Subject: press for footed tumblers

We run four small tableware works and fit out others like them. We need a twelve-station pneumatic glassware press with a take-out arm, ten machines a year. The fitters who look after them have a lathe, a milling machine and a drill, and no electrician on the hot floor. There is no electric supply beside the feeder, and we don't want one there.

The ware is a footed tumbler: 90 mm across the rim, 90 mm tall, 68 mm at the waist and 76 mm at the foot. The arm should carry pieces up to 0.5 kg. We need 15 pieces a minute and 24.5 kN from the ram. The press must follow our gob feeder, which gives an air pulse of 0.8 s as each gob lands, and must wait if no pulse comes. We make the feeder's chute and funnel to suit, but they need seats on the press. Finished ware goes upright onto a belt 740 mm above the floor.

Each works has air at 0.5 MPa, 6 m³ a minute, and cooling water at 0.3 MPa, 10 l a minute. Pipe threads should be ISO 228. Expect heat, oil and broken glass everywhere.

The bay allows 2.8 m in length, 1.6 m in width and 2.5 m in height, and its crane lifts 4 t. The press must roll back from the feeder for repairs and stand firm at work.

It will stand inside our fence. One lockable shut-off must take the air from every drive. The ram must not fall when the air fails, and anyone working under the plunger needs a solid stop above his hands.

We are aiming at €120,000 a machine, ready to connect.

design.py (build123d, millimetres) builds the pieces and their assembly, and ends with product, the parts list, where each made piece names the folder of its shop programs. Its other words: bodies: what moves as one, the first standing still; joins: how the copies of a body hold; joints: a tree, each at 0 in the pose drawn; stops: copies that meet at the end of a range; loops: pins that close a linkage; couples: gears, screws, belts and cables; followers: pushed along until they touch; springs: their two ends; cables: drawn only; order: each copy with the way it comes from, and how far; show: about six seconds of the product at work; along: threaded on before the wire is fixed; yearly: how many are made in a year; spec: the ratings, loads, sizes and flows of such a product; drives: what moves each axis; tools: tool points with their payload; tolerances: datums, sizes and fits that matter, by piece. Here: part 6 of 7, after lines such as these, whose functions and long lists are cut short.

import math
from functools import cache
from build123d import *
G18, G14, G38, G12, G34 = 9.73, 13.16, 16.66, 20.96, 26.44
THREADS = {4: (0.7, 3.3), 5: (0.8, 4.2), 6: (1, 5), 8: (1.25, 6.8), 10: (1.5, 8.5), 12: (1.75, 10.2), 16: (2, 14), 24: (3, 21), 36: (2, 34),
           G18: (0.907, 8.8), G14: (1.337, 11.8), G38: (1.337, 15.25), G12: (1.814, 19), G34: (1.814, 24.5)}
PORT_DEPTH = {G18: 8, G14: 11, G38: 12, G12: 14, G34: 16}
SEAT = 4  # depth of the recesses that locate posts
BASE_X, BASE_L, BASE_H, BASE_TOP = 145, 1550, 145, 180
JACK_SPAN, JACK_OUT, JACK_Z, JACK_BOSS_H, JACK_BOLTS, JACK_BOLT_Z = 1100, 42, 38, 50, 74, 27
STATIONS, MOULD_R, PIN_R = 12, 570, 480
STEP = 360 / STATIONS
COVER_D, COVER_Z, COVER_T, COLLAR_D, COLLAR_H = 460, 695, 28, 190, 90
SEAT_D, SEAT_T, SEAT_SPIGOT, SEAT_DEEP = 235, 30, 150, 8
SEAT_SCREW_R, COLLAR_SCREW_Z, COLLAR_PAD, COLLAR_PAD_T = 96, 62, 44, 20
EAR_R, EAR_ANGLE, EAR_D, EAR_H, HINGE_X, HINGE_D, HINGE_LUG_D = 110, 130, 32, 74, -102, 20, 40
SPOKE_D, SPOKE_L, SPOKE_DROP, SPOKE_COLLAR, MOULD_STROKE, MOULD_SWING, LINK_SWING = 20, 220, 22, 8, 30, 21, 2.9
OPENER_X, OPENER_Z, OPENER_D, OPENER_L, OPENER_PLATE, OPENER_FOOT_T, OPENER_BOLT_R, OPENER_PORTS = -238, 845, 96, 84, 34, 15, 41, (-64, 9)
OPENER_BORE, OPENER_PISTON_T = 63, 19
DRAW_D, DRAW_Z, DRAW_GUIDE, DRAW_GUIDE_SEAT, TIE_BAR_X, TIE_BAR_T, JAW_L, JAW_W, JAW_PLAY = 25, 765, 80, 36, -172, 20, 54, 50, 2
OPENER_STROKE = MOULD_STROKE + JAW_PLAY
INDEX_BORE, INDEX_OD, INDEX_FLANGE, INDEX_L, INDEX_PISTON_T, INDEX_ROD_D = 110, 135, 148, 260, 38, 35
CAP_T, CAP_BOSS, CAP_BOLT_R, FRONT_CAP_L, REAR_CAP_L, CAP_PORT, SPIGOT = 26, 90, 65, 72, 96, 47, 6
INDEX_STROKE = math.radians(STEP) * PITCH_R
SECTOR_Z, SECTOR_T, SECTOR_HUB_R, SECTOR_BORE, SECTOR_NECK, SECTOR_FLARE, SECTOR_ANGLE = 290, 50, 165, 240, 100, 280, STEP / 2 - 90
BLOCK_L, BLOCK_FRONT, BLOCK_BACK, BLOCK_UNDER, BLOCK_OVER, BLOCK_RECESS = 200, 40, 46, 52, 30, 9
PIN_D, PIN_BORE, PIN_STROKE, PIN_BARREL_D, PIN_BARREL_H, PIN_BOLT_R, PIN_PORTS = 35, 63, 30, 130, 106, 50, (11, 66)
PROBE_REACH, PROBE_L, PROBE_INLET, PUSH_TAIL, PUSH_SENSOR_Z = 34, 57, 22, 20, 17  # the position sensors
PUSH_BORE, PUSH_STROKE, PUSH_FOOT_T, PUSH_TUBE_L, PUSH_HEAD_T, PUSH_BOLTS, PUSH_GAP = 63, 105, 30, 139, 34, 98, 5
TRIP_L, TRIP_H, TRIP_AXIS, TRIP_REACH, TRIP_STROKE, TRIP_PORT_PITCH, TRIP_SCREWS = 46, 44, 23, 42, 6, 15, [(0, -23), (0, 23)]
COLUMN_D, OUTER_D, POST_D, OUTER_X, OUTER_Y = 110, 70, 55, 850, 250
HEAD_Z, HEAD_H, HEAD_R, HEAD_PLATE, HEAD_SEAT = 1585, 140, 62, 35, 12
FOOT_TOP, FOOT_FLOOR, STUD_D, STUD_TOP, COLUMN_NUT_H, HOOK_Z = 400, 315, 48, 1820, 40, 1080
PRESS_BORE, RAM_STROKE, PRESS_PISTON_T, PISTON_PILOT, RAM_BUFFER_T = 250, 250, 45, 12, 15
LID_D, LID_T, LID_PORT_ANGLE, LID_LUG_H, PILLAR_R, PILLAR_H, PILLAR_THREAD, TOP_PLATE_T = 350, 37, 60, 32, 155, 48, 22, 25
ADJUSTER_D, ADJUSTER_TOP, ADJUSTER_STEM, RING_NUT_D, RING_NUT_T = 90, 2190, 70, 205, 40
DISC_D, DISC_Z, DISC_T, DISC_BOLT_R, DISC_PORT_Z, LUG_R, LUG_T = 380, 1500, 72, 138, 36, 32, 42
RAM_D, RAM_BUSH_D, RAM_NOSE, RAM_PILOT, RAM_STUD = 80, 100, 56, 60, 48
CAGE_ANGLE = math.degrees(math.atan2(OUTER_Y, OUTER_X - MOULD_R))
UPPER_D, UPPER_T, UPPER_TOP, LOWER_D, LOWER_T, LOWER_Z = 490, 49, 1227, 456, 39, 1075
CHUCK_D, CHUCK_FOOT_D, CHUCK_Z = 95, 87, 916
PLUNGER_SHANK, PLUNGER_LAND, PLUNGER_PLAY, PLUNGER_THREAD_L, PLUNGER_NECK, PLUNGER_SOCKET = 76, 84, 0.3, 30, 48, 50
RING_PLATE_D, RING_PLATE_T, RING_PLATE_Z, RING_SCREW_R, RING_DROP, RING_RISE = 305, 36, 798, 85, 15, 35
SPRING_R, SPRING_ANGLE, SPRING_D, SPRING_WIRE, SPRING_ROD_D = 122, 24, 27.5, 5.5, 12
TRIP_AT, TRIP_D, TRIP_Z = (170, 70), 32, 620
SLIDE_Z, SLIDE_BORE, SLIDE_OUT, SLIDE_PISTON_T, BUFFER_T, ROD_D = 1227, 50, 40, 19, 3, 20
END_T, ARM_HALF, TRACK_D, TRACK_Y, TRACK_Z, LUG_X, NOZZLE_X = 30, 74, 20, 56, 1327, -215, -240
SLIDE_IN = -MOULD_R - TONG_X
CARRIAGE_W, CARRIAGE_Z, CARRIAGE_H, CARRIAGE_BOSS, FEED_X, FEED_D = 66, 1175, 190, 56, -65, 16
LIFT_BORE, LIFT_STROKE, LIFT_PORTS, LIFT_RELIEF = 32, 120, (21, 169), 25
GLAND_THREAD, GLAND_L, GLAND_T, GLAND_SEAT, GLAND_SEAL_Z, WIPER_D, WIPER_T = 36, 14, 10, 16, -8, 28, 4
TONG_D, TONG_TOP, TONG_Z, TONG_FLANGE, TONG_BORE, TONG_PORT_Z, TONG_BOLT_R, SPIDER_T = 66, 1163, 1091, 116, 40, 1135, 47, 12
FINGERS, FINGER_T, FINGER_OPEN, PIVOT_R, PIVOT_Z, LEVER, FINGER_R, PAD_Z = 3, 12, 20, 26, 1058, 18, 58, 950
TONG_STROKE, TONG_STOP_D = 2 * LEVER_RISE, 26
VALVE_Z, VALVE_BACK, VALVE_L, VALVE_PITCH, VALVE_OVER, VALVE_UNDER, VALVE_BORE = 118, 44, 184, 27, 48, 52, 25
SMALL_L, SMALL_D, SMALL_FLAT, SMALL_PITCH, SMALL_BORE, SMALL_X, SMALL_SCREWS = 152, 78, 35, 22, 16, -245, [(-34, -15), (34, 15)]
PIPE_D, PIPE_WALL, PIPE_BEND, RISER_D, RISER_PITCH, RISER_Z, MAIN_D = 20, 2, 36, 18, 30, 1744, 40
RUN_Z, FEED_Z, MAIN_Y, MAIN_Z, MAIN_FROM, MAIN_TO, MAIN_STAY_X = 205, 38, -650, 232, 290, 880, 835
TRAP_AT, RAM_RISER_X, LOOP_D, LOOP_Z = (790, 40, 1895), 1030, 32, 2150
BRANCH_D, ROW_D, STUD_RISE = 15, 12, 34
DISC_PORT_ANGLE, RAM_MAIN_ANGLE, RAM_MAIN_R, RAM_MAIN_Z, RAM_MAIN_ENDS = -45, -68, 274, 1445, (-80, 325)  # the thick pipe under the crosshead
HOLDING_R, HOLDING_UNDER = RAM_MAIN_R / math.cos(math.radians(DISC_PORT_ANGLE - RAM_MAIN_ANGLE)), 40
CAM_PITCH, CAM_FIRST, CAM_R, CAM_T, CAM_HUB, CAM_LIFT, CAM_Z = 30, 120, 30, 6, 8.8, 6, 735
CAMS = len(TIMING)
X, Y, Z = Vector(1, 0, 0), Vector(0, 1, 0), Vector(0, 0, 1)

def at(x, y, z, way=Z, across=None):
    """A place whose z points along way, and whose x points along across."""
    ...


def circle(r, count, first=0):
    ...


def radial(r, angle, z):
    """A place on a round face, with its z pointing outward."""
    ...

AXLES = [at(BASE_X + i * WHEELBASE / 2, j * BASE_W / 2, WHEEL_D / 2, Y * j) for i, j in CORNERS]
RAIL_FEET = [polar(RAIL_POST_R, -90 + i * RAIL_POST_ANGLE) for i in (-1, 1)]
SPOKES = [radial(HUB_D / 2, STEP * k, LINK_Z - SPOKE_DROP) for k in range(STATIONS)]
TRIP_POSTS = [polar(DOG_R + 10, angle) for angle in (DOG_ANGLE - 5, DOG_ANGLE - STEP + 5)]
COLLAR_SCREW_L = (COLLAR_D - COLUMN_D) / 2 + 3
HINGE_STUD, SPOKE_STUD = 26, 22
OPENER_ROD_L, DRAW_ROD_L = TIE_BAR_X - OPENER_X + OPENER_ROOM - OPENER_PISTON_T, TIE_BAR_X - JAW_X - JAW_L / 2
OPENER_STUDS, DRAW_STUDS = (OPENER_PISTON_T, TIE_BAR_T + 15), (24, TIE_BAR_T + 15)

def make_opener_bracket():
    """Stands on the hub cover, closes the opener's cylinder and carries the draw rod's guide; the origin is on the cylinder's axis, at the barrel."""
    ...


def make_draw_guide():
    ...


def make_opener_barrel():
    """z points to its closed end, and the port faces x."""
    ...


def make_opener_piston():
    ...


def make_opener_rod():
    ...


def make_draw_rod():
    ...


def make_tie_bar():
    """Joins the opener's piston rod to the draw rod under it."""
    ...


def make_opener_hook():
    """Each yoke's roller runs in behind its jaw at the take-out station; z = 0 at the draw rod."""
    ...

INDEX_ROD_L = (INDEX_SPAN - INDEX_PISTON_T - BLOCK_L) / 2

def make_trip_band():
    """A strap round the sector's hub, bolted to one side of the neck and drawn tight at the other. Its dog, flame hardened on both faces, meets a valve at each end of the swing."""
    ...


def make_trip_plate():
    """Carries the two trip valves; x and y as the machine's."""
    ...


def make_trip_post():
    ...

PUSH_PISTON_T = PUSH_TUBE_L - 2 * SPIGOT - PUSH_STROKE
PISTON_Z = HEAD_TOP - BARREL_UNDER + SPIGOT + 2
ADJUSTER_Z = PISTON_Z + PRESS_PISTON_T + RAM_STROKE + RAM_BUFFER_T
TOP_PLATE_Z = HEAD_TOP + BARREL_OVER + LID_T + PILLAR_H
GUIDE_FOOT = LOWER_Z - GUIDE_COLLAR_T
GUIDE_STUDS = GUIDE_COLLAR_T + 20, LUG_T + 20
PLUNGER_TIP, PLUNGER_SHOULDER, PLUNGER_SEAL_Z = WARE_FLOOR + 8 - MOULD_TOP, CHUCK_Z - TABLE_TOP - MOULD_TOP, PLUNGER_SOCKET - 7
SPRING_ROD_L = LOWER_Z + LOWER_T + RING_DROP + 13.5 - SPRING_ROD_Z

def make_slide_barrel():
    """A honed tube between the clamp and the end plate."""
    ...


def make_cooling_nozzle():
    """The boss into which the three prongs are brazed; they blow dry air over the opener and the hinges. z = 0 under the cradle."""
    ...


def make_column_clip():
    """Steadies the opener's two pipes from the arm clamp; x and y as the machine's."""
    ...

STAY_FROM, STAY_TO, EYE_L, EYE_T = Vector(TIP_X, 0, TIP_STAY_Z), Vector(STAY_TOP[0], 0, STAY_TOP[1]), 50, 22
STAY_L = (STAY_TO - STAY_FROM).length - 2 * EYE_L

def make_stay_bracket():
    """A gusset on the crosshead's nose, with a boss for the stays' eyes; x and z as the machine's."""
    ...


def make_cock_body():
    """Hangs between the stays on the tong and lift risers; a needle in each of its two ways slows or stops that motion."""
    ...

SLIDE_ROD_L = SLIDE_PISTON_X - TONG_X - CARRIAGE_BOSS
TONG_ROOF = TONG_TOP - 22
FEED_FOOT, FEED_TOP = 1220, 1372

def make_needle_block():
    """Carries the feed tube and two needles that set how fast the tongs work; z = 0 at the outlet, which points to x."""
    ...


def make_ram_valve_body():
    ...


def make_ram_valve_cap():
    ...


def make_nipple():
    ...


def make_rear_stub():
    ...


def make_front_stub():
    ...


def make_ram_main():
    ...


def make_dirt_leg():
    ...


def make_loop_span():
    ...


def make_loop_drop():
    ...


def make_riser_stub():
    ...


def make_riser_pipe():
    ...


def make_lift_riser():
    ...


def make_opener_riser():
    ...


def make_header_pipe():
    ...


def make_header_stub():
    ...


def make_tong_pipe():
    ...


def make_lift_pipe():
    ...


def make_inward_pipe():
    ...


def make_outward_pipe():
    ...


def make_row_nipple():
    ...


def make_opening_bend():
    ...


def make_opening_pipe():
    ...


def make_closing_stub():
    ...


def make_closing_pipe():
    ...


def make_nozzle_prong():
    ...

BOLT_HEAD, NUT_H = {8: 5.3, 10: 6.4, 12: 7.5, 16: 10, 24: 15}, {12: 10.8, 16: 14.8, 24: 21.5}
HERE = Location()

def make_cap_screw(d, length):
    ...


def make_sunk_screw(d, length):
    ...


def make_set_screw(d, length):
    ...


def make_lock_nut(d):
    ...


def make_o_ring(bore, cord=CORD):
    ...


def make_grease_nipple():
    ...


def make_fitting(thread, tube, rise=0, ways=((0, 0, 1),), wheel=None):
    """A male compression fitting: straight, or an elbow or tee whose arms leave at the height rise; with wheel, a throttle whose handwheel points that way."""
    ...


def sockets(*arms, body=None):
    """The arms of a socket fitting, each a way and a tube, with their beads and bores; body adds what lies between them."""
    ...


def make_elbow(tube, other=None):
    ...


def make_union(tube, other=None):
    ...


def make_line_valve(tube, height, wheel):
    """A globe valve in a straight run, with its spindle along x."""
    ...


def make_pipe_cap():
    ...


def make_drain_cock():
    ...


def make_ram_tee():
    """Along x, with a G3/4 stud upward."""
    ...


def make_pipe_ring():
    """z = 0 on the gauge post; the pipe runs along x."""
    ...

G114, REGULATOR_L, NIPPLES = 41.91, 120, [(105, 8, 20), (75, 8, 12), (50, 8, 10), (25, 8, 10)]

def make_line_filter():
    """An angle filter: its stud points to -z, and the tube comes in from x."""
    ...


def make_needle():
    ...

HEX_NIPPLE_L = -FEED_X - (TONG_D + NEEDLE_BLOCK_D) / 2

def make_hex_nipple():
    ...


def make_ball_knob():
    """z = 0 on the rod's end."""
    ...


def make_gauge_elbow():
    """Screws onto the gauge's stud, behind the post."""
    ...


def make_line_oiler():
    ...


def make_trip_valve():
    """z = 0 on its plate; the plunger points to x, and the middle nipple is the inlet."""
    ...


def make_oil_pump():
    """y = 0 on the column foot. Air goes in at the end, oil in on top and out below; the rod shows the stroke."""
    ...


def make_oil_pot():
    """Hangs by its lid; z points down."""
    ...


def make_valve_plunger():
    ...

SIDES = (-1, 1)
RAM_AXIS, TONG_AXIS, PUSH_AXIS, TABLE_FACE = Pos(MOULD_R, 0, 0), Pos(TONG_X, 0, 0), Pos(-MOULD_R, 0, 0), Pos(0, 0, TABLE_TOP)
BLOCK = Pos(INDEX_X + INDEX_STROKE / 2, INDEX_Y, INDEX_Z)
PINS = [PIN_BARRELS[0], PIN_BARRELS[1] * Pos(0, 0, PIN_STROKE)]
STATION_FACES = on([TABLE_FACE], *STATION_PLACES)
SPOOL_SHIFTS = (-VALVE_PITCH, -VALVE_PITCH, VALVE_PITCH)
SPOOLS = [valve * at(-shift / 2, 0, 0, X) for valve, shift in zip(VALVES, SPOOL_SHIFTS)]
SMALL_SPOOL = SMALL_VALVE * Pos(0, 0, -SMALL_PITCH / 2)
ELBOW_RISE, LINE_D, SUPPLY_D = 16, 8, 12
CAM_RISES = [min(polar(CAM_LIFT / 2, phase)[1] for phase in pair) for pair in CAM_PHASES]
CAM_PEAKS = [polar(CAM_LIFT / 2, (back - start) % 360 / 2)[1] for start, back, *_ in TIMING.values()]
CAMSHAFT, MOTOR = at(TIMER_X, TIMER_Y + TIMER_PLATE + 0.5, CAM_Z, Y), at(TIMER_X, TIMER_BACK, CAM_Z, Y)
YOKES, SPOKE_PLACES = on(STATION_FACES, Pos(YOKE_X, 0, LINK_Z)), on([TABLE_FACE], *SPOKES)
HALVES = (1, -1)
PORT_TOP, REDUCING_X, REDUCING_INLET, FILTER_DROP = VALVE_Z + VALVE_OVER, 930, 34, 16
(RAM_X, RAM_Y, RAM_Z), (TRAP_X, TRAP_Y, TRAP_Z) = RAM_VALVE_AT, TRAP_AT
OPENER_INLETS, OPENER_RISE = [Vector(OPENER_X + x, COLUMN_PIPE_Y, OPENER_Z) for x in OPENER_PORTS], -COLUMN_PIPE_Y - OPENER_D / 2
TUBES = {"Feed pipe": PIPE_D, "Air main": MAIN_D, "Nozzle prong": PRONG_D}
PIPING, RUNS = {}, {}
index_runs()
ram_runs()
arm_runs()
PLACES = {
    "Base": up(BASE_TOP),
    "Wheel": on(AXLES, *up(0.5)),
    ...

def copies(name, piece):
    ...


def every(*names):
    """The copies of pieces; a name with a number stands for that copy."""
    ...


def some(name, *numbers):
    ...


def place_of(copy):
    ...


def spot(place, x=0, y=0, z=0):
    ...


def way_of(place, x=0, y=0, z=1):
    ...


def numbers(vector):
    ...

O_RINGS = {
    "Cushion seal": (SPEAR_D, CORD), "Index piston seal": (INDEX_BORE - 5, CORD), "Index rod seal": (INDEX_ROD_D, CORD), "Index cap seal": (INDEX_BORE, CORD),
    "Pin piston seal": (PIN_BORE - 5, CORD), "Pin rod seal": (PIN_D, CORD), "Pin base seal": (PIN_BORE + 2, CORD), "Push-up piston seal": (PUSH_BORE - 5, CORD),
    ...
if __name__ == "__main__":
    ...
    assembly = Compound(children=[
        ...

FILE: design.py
        *copies("Opener bracket", make_opener_bracket()),  # Opener bracket
        *copies("Opener foot screw", make_cap_screw(8, 35)),  # Opener foot screw
        *copies("Opener barrel", make_opener_barrel()),  # Opener barrel
        *copies("Opener screw", make_cap_screw(6, 45)),  # Opener screw
        *copies("Opener end seal", make_o_ring(*O_RINGS["Opener end seal"])),  # Opener end seal
        *copies("Opener piston", make_opener_piston()),  # Opener piston
        *copies("Opener piston seal", make_o_ring(*O_RINGS["Opener piston seal"])),  # Opener piston seal
        *copies("Opener rod", make_opener_rod()),  # Opener rod
        *copies("Tie bar", make_tie_bar()),  # Tie bar
        *copies("Tie bar nut", make_lock_nut(12)),  # Tie bar nut
        *copies("Draw rod", make_draw_rod()),  # Draw rod
        *copies("Opener hook", make_opener_hook()),  # Opener hook
        *copies("Trip band", make_trip_band()),  # Trip band
        *copies("Band screw", make_cap_screw(12, 40)),  # Band screw
        *copies("Trip post", make_trip_post()),  # Trip post
        *copies("Trip plate", make_trip_plate()),  # Trip plate
        *copies("Trip plate screw", make_sunk_screw(10, 30)),  # Trip plate screw
        *copies("Trip valve", make_trip_valve()),  # Trip valve
        *copies("Trip plunger", make_valve_plunger()),  # Trip plunger
        *copies("Trip valve screw", make_cap_screw(5, 16)),  # Trip valve screw
        *copies("Oil pump", make_oil_pump()),  # Oil pump
        *copies("Pump screw", make_cap_screw(6, 20)),  # Pump screw
        *copies("Oil pot", make_oil_pot()),  # Oil pot
        *copies("Oil inlet", make_grease_nipple()),  # Oil inlet
        *copies("Slide barrel", make_slide_barrel()),  # Slide barrel
        *copies("Cooling nozzle", make_cooling_nozzle()),  # Cooling nozzle
        *copies("Nozzle prong", make_nozzle_prong()),  # Nozzle prong
        *copies("Column clip", make_column_clip()),  # Column clip
        *copies("Column clip screw", make_cap_screw(6, 16)),  # Column clip screw
        *copies("Tip set screw", make_set_screw(8, 10)),  # Tip set screw
        *copies("Stay bracket", make_stay_bracket()),  # Stay bracket
        *copies("Stay bracket screw", make_cap_screw(10, 35)),  # Stay bracket screw
        *copies("Cock body", make_cock_body()),  # Cock body
        *copies("Needle block", make_needle_block()),  # Needle block
        *copies("Needle", make_needle()),  # Needle
        *copies("Hex nipple", make_hex_nipple()),  # Hex nipple
        *copies("Ball knob", make_ball_knob()),  # Ball knob
        *copies("Ram valve body", make_ram_valve_body()),  # Ram valve body
        *copies("Ram valve cap", make_ram_valve_cap()),  # Ram valve cap
        *copies("Ram cap screw", make_cap_screw(6, 60)),  # Ram cap screw
        *copies("Ram valve screw", make_cap_screw(10, 80)),  # Ram valve screw
        *copies("Nipple", make_nipple()),  # Nipple
        *copies("Rear stub", make_rear_stub()),  # Rear stub
        *copies("Front stub", make_front_stub()),  # Front stub
        *copies("Ram main", make_ram_main()),  # Ram main
        *copies("Dirt leg", make_dirt_leg()),  # Dirt leg
        *copies("Loop span", make_loop_span()),  # Loop span
        *copies("Loop drop", make_loop_drop()),  # Loop drop
        *copies("Riser stub", make_riser_stub()),  # Riser stub
        *copies("Riser pipe", make_riser_pipe()),  # Riser pipe
        *copies("Lift riser", make_lift_riser()),  # Lift riser
        *copies("Opener riser", make_opener_riser()),  # Opener riser
        *copies("Header pipe", make_header_pipe()),  # Header pipe
        *copies("Header stub", make_header_stub()),  # Header stub
        *copies("Tong pipe", make_tong_pipe()),  # Tong pipe
        *copies("Lift pipe", make_lift_pipe()),  # Lift pipe
        *copies("Inward pipe", make_inward_pipe()),  # Inward pipe
        *copies("Outward pipe", make_outward_pipe()),  # Outward pipe
        *copies("Row nipple", make_row_nipple()),  # Row nipple
        *copies("Opening bend", make_opening_bend()),  # Opening bend
        *copies("Opening pipe", make_opening_pipe()),  # Opening pipe
        *copies("Closing stub", make_closing_stub()),  # Closing stub
        *copies("Closing pipe", make_closing_pipe()),  # Closing pipe
        *copies("Elbow", make_elbow(PIPE_D)),  # Elbow
        *copies("Union", make_union(PIPE_D)),  # Union
        *copies("Riser elbow", make_elbow(RISER_D)),  # Riser elbow
        *copies("Riser union", make_union(RISER_D)),  # Riser union
        *copies("Loop elbow", make_elbow(LOOP_D)),  # Loop elbow
        *copies("Main elbow", make_elbow(MAIN_D, PIPE_D)),  # Main elbow
        *copies("Pipe cap", make_pipe_cap()),  # Pipe cap
        *copies("Column elbow", make_elbow(BRANCH_D, RISER_D)),  # Column elbow
        *copies("Branch elbow", make_elbow(BRANCH_D, LINE_D)),  # Branch elbow
        *copies("Row elbow", make_elbow(ROW_D, LINE_D)),  # Row elbow
        *copies("Hose union", make_union(ROW_D, LINE_D)),  # Hose union
        *copies("Header cross", sockets((Z, RISER_D), (-Z, RISER_D), (X, SUPPLY_D), (Y, LINE_D))),  # Header cross
        *copies("Line throttle", make_line_valve(PIPE_D, 82, 50)),  # Line throttle
        *copies("Drain cock", make_drain_cock()),  # Drain cock
        *copies("Stop cock", make_line_valve(BRANCH_D, 50, 18)),  # Stop cock
        *copies("Row throttle", make_line_valve(ROW_D, 36, 20)),  # Row throttle
        *copies("Supply tee", make_fitting(G12, PIPE_D, VALVE_Z - VALVE_UNDER - FEED_Z, ((1, 0, 0), (-1, 0, 0)))),  # Supply tee
        *copies("Ram tee", make_ram_tee()),  # Ram tee
        *copies("Line filter", make_line_filter()),  # Line filter
        *copies("Header tee", sockets((X, RISER_D), (Z, LINE_D), (-Z, LINE_D))),  # Header tee
        *copies("Pipe ring", make_pipe_ring()),  # Pipe ring
        *copies("Gauge elbow", make_gauge_elbow()),  # Gauge elbow
        *copies("Line oiler", make_line_oiler()),  # Line oiler
        *copies("Stud elbow", make_fitting(G18, ROW_D, STUD_RISE, ((1, 0, 0),))),  # Stud elbow
        *copies("Pilot elbow", make_fitting(G18, BRANCH_D, STUD_RISE, ((1, 0, 0),))),  # Pilot elbow
        *copies("Opening throttle", make_fitting(G18, BRANCH_D, OPENER_RISE, ((0, -1, 0),), (0, 1, 0))),  # Opening throttle
        *copies("Closing throttle", make_fitting(G18, BRANCH_D, OPENER_RISE, ((1, 0, 0),), (0, 1, 0))),  # Closing throttle
        *copies("Draw guide", make_draw_guide()),  # Draw guide
    ])


# ---------------------------------------------------------------- pieces, as made or bought

IRON, STEEL, C45, CASE, BRONZE, STAINLESS = "cast iron", "mild steel S235", "steel C45", "case-hardening steel 16MnCr5", "phosphor bronze", "stainless steel 304"
PAINT, BRIGHT, DARK, PIPEWORK = "#b4b7b3 paint", "steel", "blackened steel", "#6f7274 paint"  # on the table and the mould holders the paint is a silicone one, for 500 C


def thread(male, d, z0, z1, pitch=None, place=HERE):
    return {"male": male, "d": d, "pitch": pitch or THREADS[d][0], "from": numbers(spot(place, z=z0)), "to": numbers(spot(place, z=z1))}


def made(material, finish, *threads):
    return {"material": material, "finish": finish, **({"threads": list(threads)} if threads else {})}


def studs(d, length, under, over=0):
    """The threads of a piston rod."""
    relief = 2 * THREADS[d][0]
    return [thread(True, d, -under, -relief)] + [thread(True, d, length + over, length + relief)] * bool(over)


PLUG_THREAD = thread(True, GLAND_THREAD, -GLAND_L, -4)
MADE = {
    "Base": made(IRON, PAINT, *[thread(False, 24, 0, -33, place=Pos(0, 0, -BASE_TOP) * axle) for axle in AXLES], *[thread(False, 12, 0, -24, place=Pos(x, y)) for x, y in RAIL_FEET + TRIP_POSTS]),
    "Wheel": made(IRON, DARK),
    "Axle": made(C45, BRIGHT, thread(True, 24, -32, -6)),
    "Jack lug": made(IRON, PAINT, thread(False, 24, JACK_BOSS_H, 0, place=Pos(0, -JACK_OUT))),
    "Pedestal": made(IRON, DARK),
    "Race plate": made(IRON, DARK),
    "Centre column": made(C45, BRIGHT, thread(False, 36, 0, -58, place=Pos(0, 0, HEAD_Z + HEAD_SEAT - BASE_TOP + SEAT))),
    "Outer column": made(C45, BRIGHT),
    "Guide post": made(C45, BRIGHT),
    "Column foot": made(IRON, PAINT),
    "Column stud": made(C45, DARK, thread(True, 36, -48, -5), thread(True, STUD_D, STUD_TOP - HEAD_Z - HEAD_SEAT, 115, 3)),
    "Column nut": made(C45, DARK, thread(False, STUD_D, COLUMN_NUT_H, 0, 3)),
    "Crosshead": made("cast steel", PAINT),
    "Nameplate": made("aluminium 5052-H32", "aluminium"),
    "Chute bracket": made(STEEL, PAINT),
    "Pipe clip": made(STEEL, PAINT),
    "Table": made(IRON, "#77797a paint"),
    "Index ring": made(STEEL, "#3c3e40 paint"),
    "Index bush": made(CASE, BRIGHT),
    "Hub": made(IRON, PAINT, *[thread(False, 16, 0, -26, place=spoke) for spoke in SPOKES]),
    "Hub bush": made(BRONZE, "bronze"),
    "Hub cover": made(IRON, PAINT, thread(False, 24, 0, (COLUMN_D - COLLAR_D) / 2, place=radial(COLLAR_D / 2, -90, COLLAR_SCREW_Z))),
    "Pointer": made(STEEL, PAINT),
    "Mould seat": made(IRON, PAINT, thread(False, 16, SEAT_T, 0, place=Pos(HINGE_X, 0))),
    "Mould holder": made(IRON, "#cfd1cd paint"),
    "Mould": made(IRON, DARK),
    "Mould bottom": made(IRON, DARK),
    "Index barrel": made(IRON, PAINT),
    "Front cap": made(BRONZE, PAINT),
    "Rear cap": made(IRON, PAINT, thread(False, 16, REAR_CAP_L, CAP_PORT + 3)),
    "Index piston": made(IRON, BRIGHT, thread(False, 24, INDEX_PISTON_T, 0)),
    "Index rod": made(C45, BRIGHT, *studs(24, INDEX_ROD_L, INDEX_PISTON_T, INDEX_PISTON_T)),
    "Index block": made(IRON, "#8d908f paint", *[thread(False, 24, 0, -INDEX_PISTON_T - 4, place=at(i * BLOCK_L / 2, 0, 0, X * i)) for i in SIDES]),
    "Rack": made("alloy steel 42CrMo4", DARK),
    "Sector": made(C45, DARK),
    "Sector bush": made(BRONZE, "bronze"),
    "Pin arm": made(STEEL, PAINT),
    "Pin barrel": made(IRON, PAINT),
    "Index pin": made(CASE, BRIGHT),
    "Lock stand": made(IRON, PAINT),
    "Slide bar": made(C45, BRIGHT),
    "Bar post": made(STEEL, DARK),
    "Curved rail": made(STEEL, BRIGHT),
    "Rail post": made(C45, BRIGHT, thread(True, 12, -20, -3.5)),
    "Anvil": made(C45, DARK),
    "Anvil tie": made(STEEL, PAINT),
    "Push-up foot": made(STEEL, PAINT),
    "Push-up head": made(STEEL, PAINT, thread(False, GLAND_THREAD, PUSH_HEAD_T, PUSH_HEAD_T - GLAND_SEAT)),
    "Push-up barrel": made(STEEL, DARK),
    "Push-up pillar": made(STEEL, PAINT),
    "Push-up piston": made(IRON, BRIGHT, thread(False, 12, PUSH_PISTON_T, 0)),
    "Push-up rod": made(C45, BRIGHT, *studs(12, 0, PUSH_PISTON_T + PUSH_TAIL)),
    "Gland": made(BRONZE, "bronze", PLUG_THREAD),
    "Lift plug": made(STEEL, DARK, PLUG_THREAD),
    "Press barrel": made(IRON, PAINT),
    "Head disc": made("cast steel", PAINT),
    "Ram bush": made(BRONZE, "bronze"),
    "Cylinder lid": made(IRON, PAINT),
    "Top plate": made(STEEL, "#8d908f paint", thread(False, ADJUSTER_D, TOP_PLATE_T, 0, 4)),
    "Ring nut": made(STEEL, "#8d908f paint", thread(False, ADJUSTER_D, RING_NUT_T, 0, 4)),
    "Adjuster": made(C45, DARK, thread(True, ADJUSTER_D, ADJUSTER_TOP - ADJUSTER_Z, TOP_PLATE_Z - 3 - ADJUSTER_Z, 4)),
    "Press piston": made(IRON, BRIGHT, thread(False, RAM_STUD, PRESS_PISTON_T, PISTON_PILOT, 3)),
    "Ram": made(C45, BRIGHT, thread(True, RAM_NOSE, LOWER_Z - 48 - UPPER_TOP, 1 - UPPER_T, 4), thread(True, RAM_STUD, PISTON_Z - UPPER_TOP + PRESS_PISTON_T, PISTON_Z - UPPER_TOP + PISTON_PILOT + 5, 3)),
    "Guide rod": made(C45, BRIGHT, *studs(16, DISC_Z - GUIDE_FOOT, *GUIDE_STUDS)),
    "Upper plate": made(STEEL, PAINT),
    "Lower plate": made(STEEL, DARK, thread(False, 12, 0, -22, place=Rot(0, 0, -CAGE_ANGLE) * at(*TRIP_AT, 0, -Z))),
    "Ram nut": made(C45, DARK, thread(False, RAM_NOSE, UPPER_TOP - UPPER_T - LOWER_Z - LOWER_T, 0, 4)),
    "Plunger holder": made("stainless steel 303", "stainless steel", thread(False, RAM_NOSE, LOWER_Z - CHUCK_Z, LOWER_Z - CHUCK_Z - 54, 4), thread(False, RAM_NOSE, 0, PLUNGER_THREAD_L, 4),
                           thread(False, G14, PLUNGER_SOCKET, PLUNGER_SOCKET + PORT_DEPTH[G14])),
    "Plunger": made("stainless steel 420", "chrome", thread(True, RAM_NOSE, PLUNGER_SHOULDER + PLUNGER_THREAD_L, PLUNGER_SHOULDER + 8, 4)),
    "Bubbler tube": made(STAINLESS, "stainless steel", thread(True, G14, -10, -3)),
    "Ring plate": made(STEEL, DARK, *[thread(False, 12, 0, -24, place=Pos(x, y, RING_PLATE_T)) for x, y in circle(SPRING_R, 4, SPRING_ANGLE)]),
    "Forming ring": made(IRON, DARK),
    "Spring rod": made(C45, BRIGHT, thread(True, 12, 0, 36), thread(True, 12, SPRING_ROD_L, SPRING_ROD_L - 26)),
    "Cage spring": made("spring steel", BRIGHT),
    "Trip rod": made(C45, DARK, *studs(12, 0, 18)),
    "Arm clamp": made(IRON, PAINT),
    "Clamp cap": made(IRON, PAINT),
    "Slide body": made(IRON, PAINT),
    "End plate": made(STEEL, PAINT, thread(False, GLAND_THREAD, END_T, END_T - GLAND_SEAT)),
    "Rod lug": made(STEEL, PAINT),
    "Track rod": made(C45, BRIGHT),
    "Tip block": made(IRON, PAINT),
    "Stay": made(C45, BRIGHT, *studs(12, STAY_L, 22, 22)),
    "Gauge post": made(STEEL, PAINT),
    "Slide piston": made(IRON, BRIGHT, thread(False, 12, SLIDE_PISTON_T, 0)),
    "Slide rod": made(C45, BRIGHT, *studs(12, SLIDE_ROD_L, 20, 20)),
    "Carriage": made(IRON, PAINT, thread(False, GLAND_THREAD, 0, GLAND_SEAT), thread(False, GLAND_THREAD, CARRIAGE_H, CARRIAGE_H - GLAND_SEAT),
                     thread(False, 12, 0, -24, place=at(CARRIAGE_BOSS, 0, SLIDE_Z - CARRIAGE_Z, X))),
    "Lift rod": made(C45, BRIGHT, *studs(12, 0, 16)),
    "Tong barrel": made(IRON, "#8d908f paint", thread(False, 12, TONG_TOP - TONG_Z, TONG_ROOF - TONG_Z)),
    "Tong spider": made(STEEL, "#8d908f paint"),
    "Tong piston": made(BRONZE, "bronze"),
    "Tong spring": made("spring steel", BRIGHT),
    "Finger": made(STAINLESS, "stainless steel"),
    "Finger pad": made(STEEL, DARK),
    "Feed tube": made(C45, BRIGHT, thread(True, G14, -10, -3)),
    "Valve body": made(IRON, PAINT),
    "Valve cap": made(IRON, PAINT),
    "Spool": made("stainless steel 303", "stainless steel"),
    "Small valve body": made(IRON, PAINT),
    "Small valve cap": made(IRON, PAINT),
    "Small spool": made("stainless steel 303", "stainless steel"),
    "Shelf": made(STEEL, PAINT),
    "Shelf block": made(IRON, PAINT),
    "Shelf collar": made(IRON, PAINT),
    "Apron": made(STEEL, PAINT),
    "Sensor arm": made(STEEL, PAINT),
    "Funnel post": made(IRON, PAINT),
    "Timer front": made(STEEL, "#8d908f paint"),
    "Timer back": made(STEEL, "#8d908f paint"),
    "Timer hood": made("steel DC01", "#8d908f paint"),
    "Camshaft": made(C45, BRIGHT),
    "Cam": made(C45, BRIGHT),
    "Riser block": made(IRON, DARK),
    "Main stay": made(STEEL, PIPEWORK),
    **{name: made(STEEL, PIPEWORK if d > BRANCH_D and "Header" not in name else PAINT) for name, d in TUBES.items()},
    "Main cap": made(STEEL, PIPEWORK),
    "Hinge pin": made(C45, DARK, *studs(16, 0, HINGE_STUD)),
    "Mould link": made(STEEL, BRIGHT),
    "Mould yoke": made(IRON, "#cfd1cd paint"),
    "Spoke": made(C45, BRIGHT, *studs(16, 0, SPOKE_STUD)),
    "Mould spring": made("spring steel", BRIGHT),
    "Collar screw": made(C45, PAINT, *studs(24, 0, COLLAR_SCREW_L)),
    "Opener bracket": made(IRON, PAINT, thread(False, GLAND_THREAD, 0, -GLAND_SEAT, place=at(OPENER_PLATE, 0, 0, X))),
    "Opener barrel": made(IRON, PAINT),
    "Opener rod": made(C45, BRIGHT, *studs(12, OPENER_ROD_L, *OPENER_STUDS)),
    "Tie bar": made(STEEL, PAINT),
    "Draw rod": made(C45, BRIGHT, *studs(12, DRAW_ROD_L, *DRAW_STUDS)),
    "Opener hook": made(C45, PAINT, thread(False, 12, 0, -DRAW_STUDS[0] - 3, place=at(JAW_L / 2, 0, 0, X))),
    "Trip band": made(C45, "#cfd1cd paint"),
    "Trip post": made(C45, DARK, thread(True, 12, -20, -3.5)),
    "Trip plate": made(STEEL, DARK),
    "Slide barrel": made(STEEL, PAINT),
    "Cooling nozzle": made(STEEL, PAINT, thread(True, G18, PORT_DEPTH[G18], 2)),
    "Column clip": made(STEEL, DARK),
    "Stay bracket": made(STEEL, PAINT),
    "Cock body": made(BRONZE, PAINT),
    "Needle block": made(BRONZE, PAINT, thread(False, G14, FEED_FOOT - TONG_PORT_Z, FEED_FOOT - TONG_PORT_Z - PORT_DEPTH[G14])),
    "Ram valve body": made(IRON, PAINT),
    "Ram valve cap": made(IRON, PAINT),
    "Draw guide": made(IRON, PAINT),
    "Opener piston": made(IRON, BRIGHT, thread(False, 12, OPENER_PISTON_T, 0)),
}

STANDARD = {
    "Jack lug bolt": "ISO4762 M10x30", "Jack nut": "ISO4032 M24", "Jack screw": "ISO4017 M24x130", "Pedestal bolt": "ISO4017 M16x50", "Post bolt": "ISO4017 M24x80",
    "Foot bolt": "ISO4017 M24x220", "Tie set screw": "ISO4026 M12x25", "Arm screw": "ISO4762 M12x70", "Arm dowel": "ISO2338 16x50", "Rack dowel": "ISO2338 10x30",
    "Funnel bolt": "ISO4017 M12x20", "Race screw": "ISO4762 M12x90", "Hub screw": "ISO4762 M12x130", "Ring screw": "ISO10642 M12x50", "Ring dowel": "ISO2338 12x40",
    "Holder screw": "ISO10642 M6x25", "Cover set screw": "ISO4026 M16x40", "Pointer screw": "ISO4762 M8x30", "Rack screw": "ISO4762 M8x100",
    "Index cap screw": "ISO4762 M8x40", "Stop screw": "ISO4017 M16x130", "Index foot screw": "ISO4762 M12x45", "Foot dowel": "ISO2338 12x40",
    "Bar screw": "ISO4762 M12x110", "Rail screw": "ISO10642 M10x40", "Pin barrel screw": "ISO4762 M8x110", "Push-up screw": "ISO4762 M10x220",
    "Crosshead bolt": "ISO4017 M24x180", "Nameplate screw": "ISO4762 M4x10", "Bracket bolt": "ISO4017 M10x25", "Clip screw": "ISO4762 M6x25",
    "Flange screw": "ISO4762 M16x45", "Top plate screw": "ISO10642 M12x40", "Disc screw": "ISO4762 M12x140", "Forming ring screw": "ISO4762 M10x50",
    "Spring lock nut": "ISO4032 M12", "Spring washer": "ISO7089 M12", "Clamp screw": "ISO4762 M12x45", "Slide body screw": "ISO4762 M8x60",
    "End plate screw": "ISO4762 M8x35", "Lug screw": "ISO4762 M6x25", "Track set screw": "ISO4026 M8x25", "Stay bolt": "ISO4017 M12x40",
    "Gauge post screw": "ISO4762 M5x16", "Spider screw": "ISO4762 M6x20", "Finger pin": "ISO2338 6x28", "Pad screw": "ISO4762 M5x20",
    "Tail rod": "ISO2338 6x100", "Valve screw": "ISO4762 M10x60", "Small tail rod": "ISO2338 6x90", "Small valve screw": "ISO4762 M6x80",
    "Shelf set screw": "ISO4026 M12x20", "Shelf screw": "ISO4762 M8x35", "Under screw": "ISO4762 M8x35", "Funnel post screw": "ISO4762 M8x60",
    "Hood screw": "ISO4762 M5x12", "Cam set screw": "ISO4026 M5x8", "Shaft set screw": "ISO4026 M5x6", "Motor screw": "ISO4762 M6x20", "Bank screw": "ISO4762 M8x25",
    "Receiver screw": "ISO4762 M10x25", "Riser block screw": "ISO4762 M10x70", "Main stay screw": "ISO4762 M8x30", "Main cap screw": "ISO4762 M8x45",
    "Flag screw": "ISO4762 M12x130", "Flag nut": "ISO4032 M12", "Valve cap screw": "ISO4762 M5x45", "Small cap screw": "ISO4762 M4x40", "Shuttle screw": "ISO4762 M5x16",
    "Start valve screw": "ISO4762 M5x55", "Water valve screw": "ISO4762 M8x25", "Seat screw": "ISO10642 M10x50", "Opener foot screw": "ISO4762 M8x35",
    "Opener screw": "ISO4762 M6x45", "Band screw": "ISO4762 M12x40", "Trip plate screw": "ISO10642 M10x30", "Trip valve screw": "ISO4762 M5x16",
    "Pump screw": "ISO4762 M6x20", "Column clip screw": "ISO4762 M6x16", "Tip set screw": "ISO4026 M8x10", "Stay bracket screw": "ISO4762 M10x35",
    "Ram cap screw": "ISO4762 M6x60", "Ram valve screw": "ISO4762 M10x80",
}


def unit(name, grams, *threads, material="brass", finish=PIPEWORK):
    return {"bought": name, "material": material, "finish": finish, "grams": grams, **({"threads": list(threads)} if threads else {})}


def stub(d, length=None):
    return thread(True, d, -(length or PORT_DEPTH[d] - 1), 0)


BEARING, MOTOR_NAME, BANK = "thrust ball bearing 51148, 240 x 300 x 45", "air vane gear motor with speed needle, 5 to 20 rpm, 5 N m", "bank of nine 5/2 plunger valves G1/8, spring return"
TRIP_NAME = "5/2 plunger valve G1/8, 6 mm stroke, spring return"
UNITS = {
    "Bearing housing washer": unit(BEARING, 2700, material="bearing steel 100Cr6", finish="ground steel"),
    "Bearing balls": unit(BEARING, 1700, material="bearing steel 100Cr6", finish="bright steel"),
    "Bearing shaft washer": unit(BEARING, 2800, material="bearing steel 100Cr6", finish="ground steel"),
    "Guide bush": unit("wrapped composite bush 22 x 25 x 30", 25, material="steel", finish="bronze"),
    "Post bush": unit("wrapped composite bush 55 x 60 x 40", 135, material="steel", finish="bronze"),
    "Carriage bush": unit("sintered bronze bush 20 x 26 x 25", 36, material="sintered bronze", finish="bronze"),
    "Timer bush": unit("sintered bronze bush 16 x 22 x 16", 19, material="sintered bronze", finish="bronze"),
    "Anvil shim": unit("shim ring 70 x 90 x 1, DIN 988, chosen to fit", 20, material="steel", finish=BRIGHT),
    "Guide top nut": unit("all-metal lock nut M16, DIN 980", 33, thread(False, 16, 16, 0), material="steel", finish=DARK),
    "Guide stop nut": unit("all-metal lock nut M16, DIN 980", 33, thread(False, 16, 16, 0), material="steel", finish=DARK),
    "Guide washer": unit("hardened washer M16, 17 x 45 x 6, DIN 6340", 64, material="steel", finish=DARK),
    "Guide buffer": unit("fabric-laminated buffer washer 23 x 45 x 6, for 150 C", 9, material="rubber FKM", finish="black rubber"),
    "Ram buffer": unit("polyurethane buffer 64 x 15, 95 Shore A, on an M10 stud", 90, stub(10, 18), material="TPU", finish="black plastic"),
    "Gland wiper": unit("press-in wiper 20 x 28 x 4", 2, material="rubber NBR", finish="black rubber"),
    "Grease nipple": unit("grease nipple M6, DIN 71412", 3, stub(6, 5), material="steel", finish=BRIGHT),
    "Safety pin": unit("ball lock pin 16 x 100", 230, material="stainless steel", finish="stainless steel"),
    "Spring top nut": unit("all-metal lock nut M12, DIN 980", 15, thread(False, 12, 12, 0), material="steel", finish=DARK),
    "Stop nut": unit("sealing nut M16, with a polyamide ring", 33, thread(False, 16, NUT_H[16], 0), material="steel", finish=DARK),
    "Tail seal": unit("press-in air rod seal 6 x 12 x 4", 1, material="rubber NBR", finish="black rubber"),
    "Grommet": unit("rubber grommet sleeve 8 x 14 x 20", 3, material="rubber NBR", finish="black rubber"),
    "Slide buffer": unit("polyurethane buffer washer 36 x 46 x 3", 2, material="TPU", finish="black plastic"),
    "Pad facing": unit("glass-fibre facing 50 x 58 x 2, for 550 C", 6, material="glass fibre", finish="#3c3e40 paint"),
    "Pillar": unit("hexagon standoff M12 x 48, male and female", 210, thread(True, 12, -LID_T - PILLAR_THREAD, -20), thread(False, 12, PILLAR_H, PILLAR_H - 22), material="steel", finish=BRIGHT),
    "Hose eye": unit("eye bolt M8, DIN 580", 50, stub(8, 13), material="steel", finish=DARK),
    "Lifting eye": unit("eye bolt M8, DIN 580", 50, stub(8, 13), material="steel", finish=DARK),
    "Stay eye": unit("eye nut, M12 with a 12 mm eye", 210, thread(False, 12, EYE_L, EYE_L - 28), material="steel", finish=PAINT),
    "Port fitting": unit("compression fitting G1/2, 20 mm tube, straight", 110, stub(G12)),
    "Outlet elbow": unit("compression elbow G1/2, 20 mm tube, long", 220, stub(G12)),
    "Supply elbow": unit("compression elbow G1/2, 20 mm tube", 190, stub(G12)),
    "Lid elbow": unit("compression elbow G3/4, 32 mm tube", 620, stub(G34)),
    "Left throttle": unit("swivel throttle valve G1/4, 20 mm tube, outlet to the right", 650, stub(G14)),
    "Right throttle": unit("swivel throttle valve G1/4, 20 mm tube, outlet to the left", 650, stub(G14)),
    "Rear throttle": unit("swivel throttle valve G1/4, 20 mm tube, outlet downward", 650, stub(G14)),
    "Riser fitting": unit("compression fitting G3/8, 18 mm tube, straight", 80, stub(G38)),
    "Block fitting": unit("compression fitting G1/4, 8 mm tube, straight", 26, stub(G14)),
    "Supply fitting": unit("compression fitting G1/4, 12 mm tube, straight", 42, stub(G14)),
    "Cushion needle": unit("cushion needle cartridge with check valve G1/4", 35, stub(G14), finish=BRIGHT),
    "Line fitting": unit("compression fitting G1/8, 8 mm tube, straight", 11, stub(G18)),
    "Line elbow": unit("compression elbow G1/8, 8 mm tube", 21, stub(G18)),
    "Needle elbow": unit("compression elbow with needle valve G1/8, 8 mm tube", 35, stub(G18)),
    "Line tee": unit("compression tee G1/8, 8 mm tube", 25, stub(G18)),
    "Silencer": unit("flat sintered silencer G1/2", 35, stub(G12, 10), finish=DARK),
    "Feed tee": unit("compression tee with strainer, 20 mm tube", 1000, finish=DARK),
    "Reducer": unit("compression reducer, 40 to 20 mm tube", 550),
    "Regulator": unit("filter, regulator and lubricator G1 1/4, 0.5 MPa, with free return flow", 3200, thread(False, G114, REGULATOR_L, REGULATOR_L - 20, 2.309, at(0, 0, 0, X)), material="aluminium", finish="#3c3e40 paint"),
    "Inlet valve": unit("lockable soft-start and dump valve G1 1/4, with pilot port and hose coupling", 2700, thread(True, G114, -18, 0, 2.309)),
    "Holding valve": unit("pilot-operated check valve G3/4 with hand bleed", 1500, stub(G34), thread(False, G34, -HOLDING_UNDER, PORT_DEPTH[G34] - HOLDING_UNDER, place=at(0, 0, HOLDING_R - DISC_D / 2, X))),
    "Dirt trap": unit("tee with stop cock and dirt leg, 32 mm tube, G1/2", 2400, thread(False, G12, 100, 86, place=at(0, 0, 0, X))),
    "Press regulator": unit("pressure regulator G1/2, 0.2 to 0.6 MPa, with free return flow", 1300, thread(False, G12, REDUCING_INLET, REDUCING_INLET - PORT_DEPTH[G12], place=at(0, 0, 0, X)),
                            thread(True, G12, TRAP_X + 87 - REDUCING_X, TRAP_X + 100 - REDUCING_X, place=at(0, 0, 0, X)), finish=DARK),
    "Gauge": unit("pressure gauge 80, 0 to 10 bar, G1/4 at the back", 220, stub(G14, 18), material="steel", finish="#d8d9d6 paint"),
    "Oiler": unit("drip oiler G1/8", 260, stub(G18), finish=BRIGHT),
    "Receiver": unit("air receiver 2 l, 10 bar, with relief valve and drain, on its saddle", 5200, material="steel", finish="#3c3e40 paint"),
    "Ram sensor": unit("magnetic air proximity switch with 3/2 valve, normally open, M12 stud", 170, stub(12, 16), finish=BRIGHT),
    "Position sensor": unit("pressure-tight magnetic air proximity switch with 3/2 valve, normally shut, M12", 190, stub(12, PROBE_REACH), finish=BRIGHT),
    "Shuttle valve": unit("shuttle valve G1/8, 8 mm tube", 130, material="aluminium", finish="aluminium"),
    "Start valve": unit("air-held hand valve G1/8 with run, stop and jog, 8 mm tube", 330, material="aluminium", finish=DARK),
    "Water valve": unit("cooling water regulator with return flow indicator, 2 to 10 l/min, 12 mm hose", 1200),
    "Knuckle pin": unit("clevis pin with head 12 x 70, ISO 2341 A", 72, material="steel", finish=DARK),
    "Yoke pin": unit("clevis pin with head 12 x 55, ISO 2341 A", 58, material="steel", finish=DARK),
    "Yoke roller": unit("stud track roller 26 x 12, M10, greased for 250 C", 60, stub(10, 21), material="steel", finish=BRIGHT),
    "Tie bar nut": unit("all-metal lock nut M12, DIN 980", 15, thread(False, 12, 12, 0), material="steel", finish=DARK),
    "Trip valve": unit(TRIP_NAME, 190, material="aluminium", finish="aluminium"),
    "Trip plunger": unit(TRIP_NAME, 35, material="steel", finish=BRIGHT),
    "Oil pump": unit("air-driven metering oil pump, 0.03 cm3 a stroke, on its flange", 700, material="aluminium", finish=PAINT),
    "Oil pot": unit("oil reservoir 0.25 l, M12 stud", 320, stub(12, 16), material="aluminium", finish=PAINT),
    "Oil inlet": unit("tube nipple M6 with check valve, 4 mm oil line", 3, stub(6, 5), finish=BRIGHT),
    "Needle": unit("needle valve cartridge G1/8 with knob and parallel needle 8.5", 60, stub(G18), finish=BRIGHT),
    "Hex nipple": unit("long hexagon nipple G1/8", 27, stub(G18), thread(True, G18, HEX_NIPPLE_L + 7, HEX_NIPPLE_L), material="steel", finish=BRIGHT),
    "Ball knob": unit("drive-on ball knob 32, for a 6 mm rod", 19, material="PA6", finish="black plastic"),
    "Elbow": unit("press elbow, 20 mm tube", 130, material="steel"),
    "Union": unit("press union, 20 mm tube", 230, material="steel"),
    "Riser elbow": unit("press elbow, 18 mm tube", 100, material="steel"),
    "Riser union": unit("press union, 18 mm tube", 190, material="steel"),
    "Loop elbow": unit("press elbow, 32 mm tube", 420, material="steel"),
    "Main elbow": unit("press elbow, 40 mm tube, with a reducer to 20", 520, material="steel"),
    "Pipe cap": unit("press cap, 40 mm tube", 200, material="steel"),
    "Column elbow": unit("press elbow, 18 mm tube, with a reducer to 15", 90, material="steel"),
    "Branch elbow": unit("press elbow, 15 mm tube, with a reducer to 8", 60, material="steel"),
    "Row elbow": unit("press elbow, 12 mm tube, with a reducer to 8", 40, material="steel", finish=PAINT),
    "Hose union": unit("press union, 12 mm tube to 8 mm hose", 70, material="steel", finish=PAINT),
    "Header cross": unit("side-outlet tee, 18 mm tube, with reducers to 12 and 8", 150, material="steel", finish=PAINT),
    "Line throttle": unit("globe throttle valve, 20 mm tube", 700, finish=DARK),
    "Drain cock": unit("drain cock, 20 mm tube", 300, finish=BRIGHT),
    "Stop cock": unit("stop cock, 15 mm tube", 260, finish=PAINT),
    "Row throttle": unit("one-way throttle valve, 12 mm tube", 150, finish=PAINT),
    "Supply tee": unit("compression tee G1/2, 20 mm tube", 260, stub(G12)),
    "Ram tee": unit("press tee, 40 mm tube, with a G3/4 stud", 900, thread(True, G34, 15, 0, place=Pos(0, 0, DISC_Z + DISC_PORT_Z - HOLDING_UNDER - RAM_MAIN_Z)), material="steel"),
    "Line filter": unit("angle line filter G1/2, 20 mm tube", 900, stub(G12), finish=DARK),
    "Header tee": unit("press tee, 18 mm tube, with two reducers to 8", 100, material="steel", finish=PAINT),
    "Pipe ring": unit("pipe clip 18 on an M6 stud", 30, stub(6, 7), material="steel", finish=BRIGHT),
    "Gauge elbow": unit("gauge elbow G1/4 female, 8 mm tube", 45, thread(False, G14, 0, 12)),
    "Line oiler": unit("in-line air lubricator G1/8, 12 mm tube", 180, stub(G18)),
    "Stud elbow": unit("compression elbow G1/8, 12 mm tube, long", 70, stub(G18), finish=PAINT),
    "Pilot elbow": unit("compression elbow G1/8, 15 mm tube, long", 110, stub(G18)),
    "Opening throttle": unit("swivel throttle valve G1/8, 15 mm tube, outlet downward", 300, stub(G18), finish=PAINT),
    "Closing throttle": unit("swivel throttle valve G1/8, 15 mm tube, outlet to the right", 300, stub(G18), finish=PAINT),
    "Valve bank": unit(BANK, 2400, material="aluminium", finish="aluminium"),
    "Valve plunger": unit(BANK, 35, material="steel", finish=BRIGHT),
    "Air motor": unit(MOTOR_NAME, 3400, material="steel", finish=DARK),
    "Motor shaft": unit(MOTOR_NAME, 60, material="steel", finish=BRIGHT),
}


# ---------------------------------------------------------------- bodies and joints

PICKED = {"mould bottom": STATIONS // 2 + 1, "next bottom": STATIONS // 2}
SEATED = [k for k in range(1, STATIONS + 1) if k not in PICKED.values()]
STATION_PIECES = ("Mould seat", "Seat screw", "Hinge pin", "Spoke", "Mould spring", "Mould", "Mould holder", "Holder screw", "Knuckle pin", "Mould link", "Mould yoke", "Yoke pin", "Yoke roller", "Mould bottom")
OPENING = list(PICKED.values())
OPEN_HALVES = [(k, 2 * k - 1 + n, j) for k in OPENING for n, j in enumerate(HALVES)]  # station, number of the half, and its side
ON_TABLE = {
    **{name: some("Mould bottom", k) for name, k in PICKED.items()},
    **{f"yoke {k}": [f"Mould yoke-{k}", f"Yoke roller-{k}", *some("Yoke pin", 2 * k - 1, 2 * k)] for k in OPENING},
    **{f"mould half {n}": [f"Mould holder-{n}", f"Mould-{n}", f"Knuckle pin-{n}", *some("Holder screw", 2 * n - 1, 2 * n)] for _, n, _ in OPEN_HALVES},
    **{f"link {n}": some("Mould link", n) for _, n, _ in OPEN_HALVES},
}
BODIES = {
    "frame": [],
    **{f"wheel {k}": some("Wheel", k) for k in range(1, 5)},
    "table": every("Table", "Hub", "Hub screw", "Hub bush", "Index ring", "Index bush", "Ring screw", "Ring dowel", "Bearing shaft washer")
    + [copy for copy in every(*STATION_PIECES) if not any(copy in body for body in ON_TABLE.values())],
    **ON_TABLE,
    "opener": every("Opener piston", "Opener piston seal", "Opener rod", "Tie bar", "Tie bar nut", "Draw rod", "Opener hook"),
    "index slide": every("Index block", "Rack", "Rack screw", "Rack dowel", "Index rod", "Index piston", "Index piston seal", "Grease nipple-2"),
    "sector": every("Sector", "Sector bush", "Pin arm", "Arm screw", "Arm dowel", "Pin barrel-1", "Pin rod seal-1", "Pin base seal-1", "Trip band", "Band screw")
    + some("Pin barrel screw", 1, 2, 3, 4) + some("Line elbow", 5, 6),
    **{f"trip {k}": some("Trip plunger", k) for k in (1, 2)},
    "drive pin": ["Index pin-1", "Pin piston seal-1"],
    "lock pin": ["Index pin-2", "Pin piston seal-2", "Flag nut-1", "Flag screw-1"],
    "push-up": every("Push-up piston", "Push-up rod", "Push-up piston seal"),
    "ram": every("Ram", "Press piston", "Press piston seal", "Upper plate", "Guide bush", "Post bush", "Ram nut", "Lower plate", "Trip rod", "Plunger holder", "Plunger", "Plunger seal", "Bubbler tube", "Cage spring")
    + some("Supply fitting", 2, 3),
    "ring plate": every("Ring plate", "Forming ring", "Forming ring screw", "Spring rod", "Spring lock nut", "Spring washer", "Spring top nut"),
    "carriage": every("Carriage", "Carriage bush", "Slide rod", "Slide piston-1", "Slide piston seal-1", "Slide buffer", "Lift plug", "Gland-3", "Gland seal-3", "Gland wiper-3", "Needle elbow-4", "Line elbow-7"),
    "tong head": every("Lift rod", "Lift piston seal", "Tong barrel", "Tong spider", "Spider screw", "Finger pin", "Hex nipple", "Needle block", "Needle-1", "Needle-2", "Feed tube", "Line fitting-3", "Tong spring"),
    "tong piston": every("Tong piston", "Tong piston seal"),
    **{f"finger {k}": [f"Finger-{k}", f"Finger pad-{k}", f"Pad facing-{k}", f"Pad screw-{k}"] for k in range(1, FINGERS + 1)},
    **{f"spool {k}": [f"Spool-{k}", *some("Tail rod", 2 * k - 1, 2 * k)] for k in (1, 2, 3)},
    "small spool": every("Small spool", "Small tail rod", "Ball knob"),
    "camshaft": every("Camshaft", "Cam", "Cam set screw", "Shaft set screw", "Motor shaft"),
    **{f"plunger {k}": some("Valve plunger", k) for k in range(1, CAMS + 1)},
}


def joint(name, kind, parent, place, way=None, span=None, moves=None, **more):
    return {"name": name, "type": kind, "on": parent, "moves": moves or name, "at": numbers(place.position), "axis": numbers(way or way_of(place)), **({"range": numbers(span)} if span else {}), **more}


JOINTS = [
    joint("table", "hinge", "frame", TABLE_FACE, after={"ram": RAM_STROKE, "lock pin": -PIN_STROKE}),
    joint("index", "slide", "frame", BLOCK, X, (-INDEX_STROKE, 0), "index slide"),
    joint("sector", "hinge", "frame", Pos(0, 0, SECTOR_Z), Z, (-STEP, 0)),
    joint("drive pin", "slide", "sector", PINS[0], Z, (0, PIN_STROKE)),
    joint("lock pin", "slide", "frame", PINS[1], Z, (-PIN_STROKE, 0)),
    joint("ram", "slide", "frame", place_of("Ram-1"), Z, (0, RAM_STROKE)),
    joint("ring plate", "slide", "ram", place_of("Ring plate-1"), Z, (-RING_DROP, RING_RISE)),
    joint("push-up", "slide", "frame", place_of("Push-up rod-1"), Z, (0, PUSH_STROKE), after={"mould opener": OPENER_STROKE}),
    *[joint(name, "slide", "table", STATION_FACES[k - 1], Z, (0, PUSH_STROKE - PUSH_GAP), lifts_off=True) for name, k in PICKED.items()],
    joint("mould opener", "slide", "frame", place_of("Opener rod-1"), X, (0, OPENER_STROKE), "opener"),
    *[joint(f"yoke {k}", "slide", "table", SPOKE_PLACES[k - 1], None, (-MOULD_STROKE, 0)) for k in OPENING],
    *[joint(f"mould half {n}", "hinge", "table", place_of(f"Hinge pin-{k}"), Z * j, (0, MOULD_SWING)) for k, n, j in OPEN_HALVES],
    *[joint(f"link {n}", "hinge", f"yoke {k}", place_of(f"Mould link-{n}"), Z * j, (0, LINK_SWING)) for k, n, j in OPEN_HALVES],
    *[joint(f"trip {k}", "slide", "frame", place_of(f"Trip plunger-{k}"), None, span) for k, span in ((1, (0, TRIP_STROKE)), (2, (-TRIP_STROKE, 0)))],
    joint("take-out slide", "slide", "frame", place_of("Slide rod-1"), X, (-SLIDE_OUT, SLIDE_IN), "carriage"),
    joint("tong lift", "slide", "carriage", place_of("Lift rod-1"), Z, (-LIFT_STROKE, 0), "tong head"),
    joint("tongs", "slide", "tong head", place_of("Tong piston-1"), Z, (-TONG_STROKE, 0), "tong piston"),
    *[joint(f"finger {k + 1}", "hinge", "tong head", place, None, (0, FINGER_OPEN)) for k, place in enumerate(PLACES["Finger"])],
    *[joint(f"wheel {k + 1}", "hinge", "frame", place) for k, place in enumerate(AXLES)],
    *[joint(f"spool {k + 1}", "slide", "frame", place, X, sorted((0, SPOOL_SHIFTS[k])), holds_by="load") for k, place in enumerate(SPOOLS)],
    joint("small spool", "slide", "frame", SMALL_SPOOL, X, (0, SMALL_PITCH), holds_by="load"),
    joint("timer", "hinge", "frame", CAMSHAFT, moves="camshaft"),
    *[joint(f"plunger {k + 1}", "slide", "frame", place, Z, (-CAM_LIFT / 2 - rise, peak - rise)) for k, (place, rise, peak) in enumerate(zip(PLACES["Valve plunger"], CAM_RISES, CAM_PEAKS))],
]
CAPS = every("Valve cap", "Ram valve cap", "Small valve cap")
STOPS = [
    ("mould opener", 0, "Opener piston-1", "Opener barrel-1"), ("mould opener", OPENER_STROKE, "Opener piston-1", "Opener bracket-1"),
    ("index", 0, "Index rod-2", "Stop screw-2"), ("index", -INDEX_STROKE, "Index rod-1", "Stop screw-1"),
    ("drive pin", 0, "Index pin-1", "Pin arm-1"), ("drive pin", PIN_STROKE, "Index pin-1", "Pin barrel-1"),
    ("lock pin", -PIN_STROKE, "Index pin-2", "Lock stand-1"), ("lock pin", 0, "Index pin-2", "Pin barrel-2"),
    ("ram", 0, "Lower plate-1", "Guide buffer-1"), ("ram", RAM_STROKE, "Press piston-1", "Ram buffer-1"),
    ("push-up", 0, "Push-up piston-1", "Push-up foot-1"), ("push-up", PUSH_STROKE, "Push-up piston-1", "Push-up head-1"),
    ("take-out slide", -SLIDE_OUT, "Slide buffer-1", "End plate-1"), ("take-out slide", SLIDE_IN, "Slide buffer-2", "Arm clamp-1"),
    *[(f"spool {k}", value, f"Spool-{k}", CAPS[2 * k - 2 + end]) for k, shift in enumerate(SPOOL_SHIFTS, 1) for end, value in enumerate(sorted((0, shift)))],
    ("small spool", 0, "Small spool-1", "Small valve cap-1"), ("small spool", SMALL_PITCH, "Small spool-1", "Small valve cap-2"),
    ("tong lift", 0, "Lift rod-1", "Lift plug-1"), ("tong lift", -LIFT_STROKE, "Lift rod-1", "Gland-3"),
    ("tongs", 0, "Tong piston-1", "Tong barrel-1"), ("tongs", -TONG_STROKE, "Tong piston-1", "Tong spider-1"),
]
AIR = 0.5  # MPa


def force(bore, rod_d=0):
    return round(AIR * math.pi / 4 * (bore**2 - rod_d**2))


def drive(name, fixed, moving, rated, speed):
    """Rated at 0.5 MPa, and peak at 0.6."""
    return {"joint": name, "by": [fixed, moving], "rated": rated, "peak": round(rated * 1.2), "speed": speed}


INDEX_FORCE = force(INDEX_BORE) + force(INDEX_BORE, INDEX_ROD_D)
DRIVES = [
    drive("index", "Index barrel-1", "Index piston-1", INDEX_FORCE, 320),  # it turns the table, through rack, sector and drive pin
    drive("drive pin", "Pin barrel-1", "Index pin-1", force(PIN_BORE), 200),
    drive("lock pin", "Pin barrel-2", "Index pin-2", force(PIN_BORE), 200),
    drive("ram", "Press barrel-1", "Press piston-1", force(PRESS_BORE), 250),
    drive("push-up", "Push-up barrel-1", "Push-up piston-1", force(PUSH_BORE), 320),
    drive("mould opener", "Opener barrel-1", "Opener piston-1", force(OPENER_BORE), 150),
    drive("take-out slide", "Slide barrel-1", "Slide piston-1", force(SLIDE_BORE, ROD_D), 500),
    drive("tong lift", "Carriage-1", "Lift rod-1", force(LIFT_BORE, ROD_D), 200),
    drive("tongs", "Tong barrel-1", "Tong piston-1", force(TONG_BORE), 30),
    drive("timer", "Air motor-1", "Motor shaft-1", 5, 120),
]


def pairs(kind, firsts, seconds):
    """Joins each of the first copies to the second in its turn; one second may take several firsts."""
    return [[a, seconds[k * len(seconds) // len(firsts)], kind] for k, a in enumerate(firsts)]


def gripped(*chain):
    """Tubes and the fittings between them."""
    return [[a, b, "crimp"] for a, b in zip(chain, chain[1:])]


# Pistons, rods, axles, glands, plugs, sensors and fittings are screwed in with anaerobic compound, which locks and seals their threads.
JOINS = [
    *[join for first, second in [("Index bush", "Index ring"), ("Hub bush", "Hub"), ("Sector bush", "Sector"), ("Ram bush", "Head disc"), ("Guide bush", "Upper plate"), ("Post bush", "Upper plate"),
                                 ("Carriage bush", "Carriage"), ("Draw guide", "Opener bracket"), ("Timer bush", "Timer front"), ("Ring dowel", "Table"), ("Arm dowel", "Sector"), ("Foot dowel", "Base"), ("Rack dowel", "Index block"), ("Grommet", "Shelf"), ("Tail rod", "Spool"), ("Small tail rod", "Small spool"),
                                 ("Finger pin", "Tong spider"), ("Gland wiper", "Gland"), ("Bearing shaft washer", "Hub"), ("Bearing housing washer", "Race plate")] for join in pairs("press", every(first), every(second))],
    *pairs("press", every("Tail seal"), CAPS),
    *pairs("glue", every("Slide buffer"), ["Slide piston-1"]),
    *pairs("glue", every("Pad facing"), every("Finger pad")),  # silicate cement
    *pairs("glue", every("Guide buffer"), every("Guide washer")),
    ["Main cap-1", "Air main-1", "clamp"],
    ["Safety pin-1", "Shelf-1", "rests"],
    ["Pipe ring-1", "Header pipe-1", "clamp"],
    ["Ball knob-1", "Small tail rod-2", "press"],
    *pairs("solder", every("Nozzle prong"), every("Cooling nozzle")),  # silver brazed by torch
    *pairs("rests", every("Knuckle pin"), every("Mould holder")),  # the pins drop in, so that a hot mould can be changed without tools
    *pairs("rests", every("Yoke pin"), every("Mould yoke")),
    *[[f"Mould bottom-{k}", f"Mould seat-{k}", "rests"] for k in SEATED],
    *gripped("Feed tee-1", "Feed pipe-1", "Reducer-1", "Air main-1", "Regulator-1"),
    *[join for run in RUNS.values() for join in gripped(*[copy for copy, _ in run])],
]
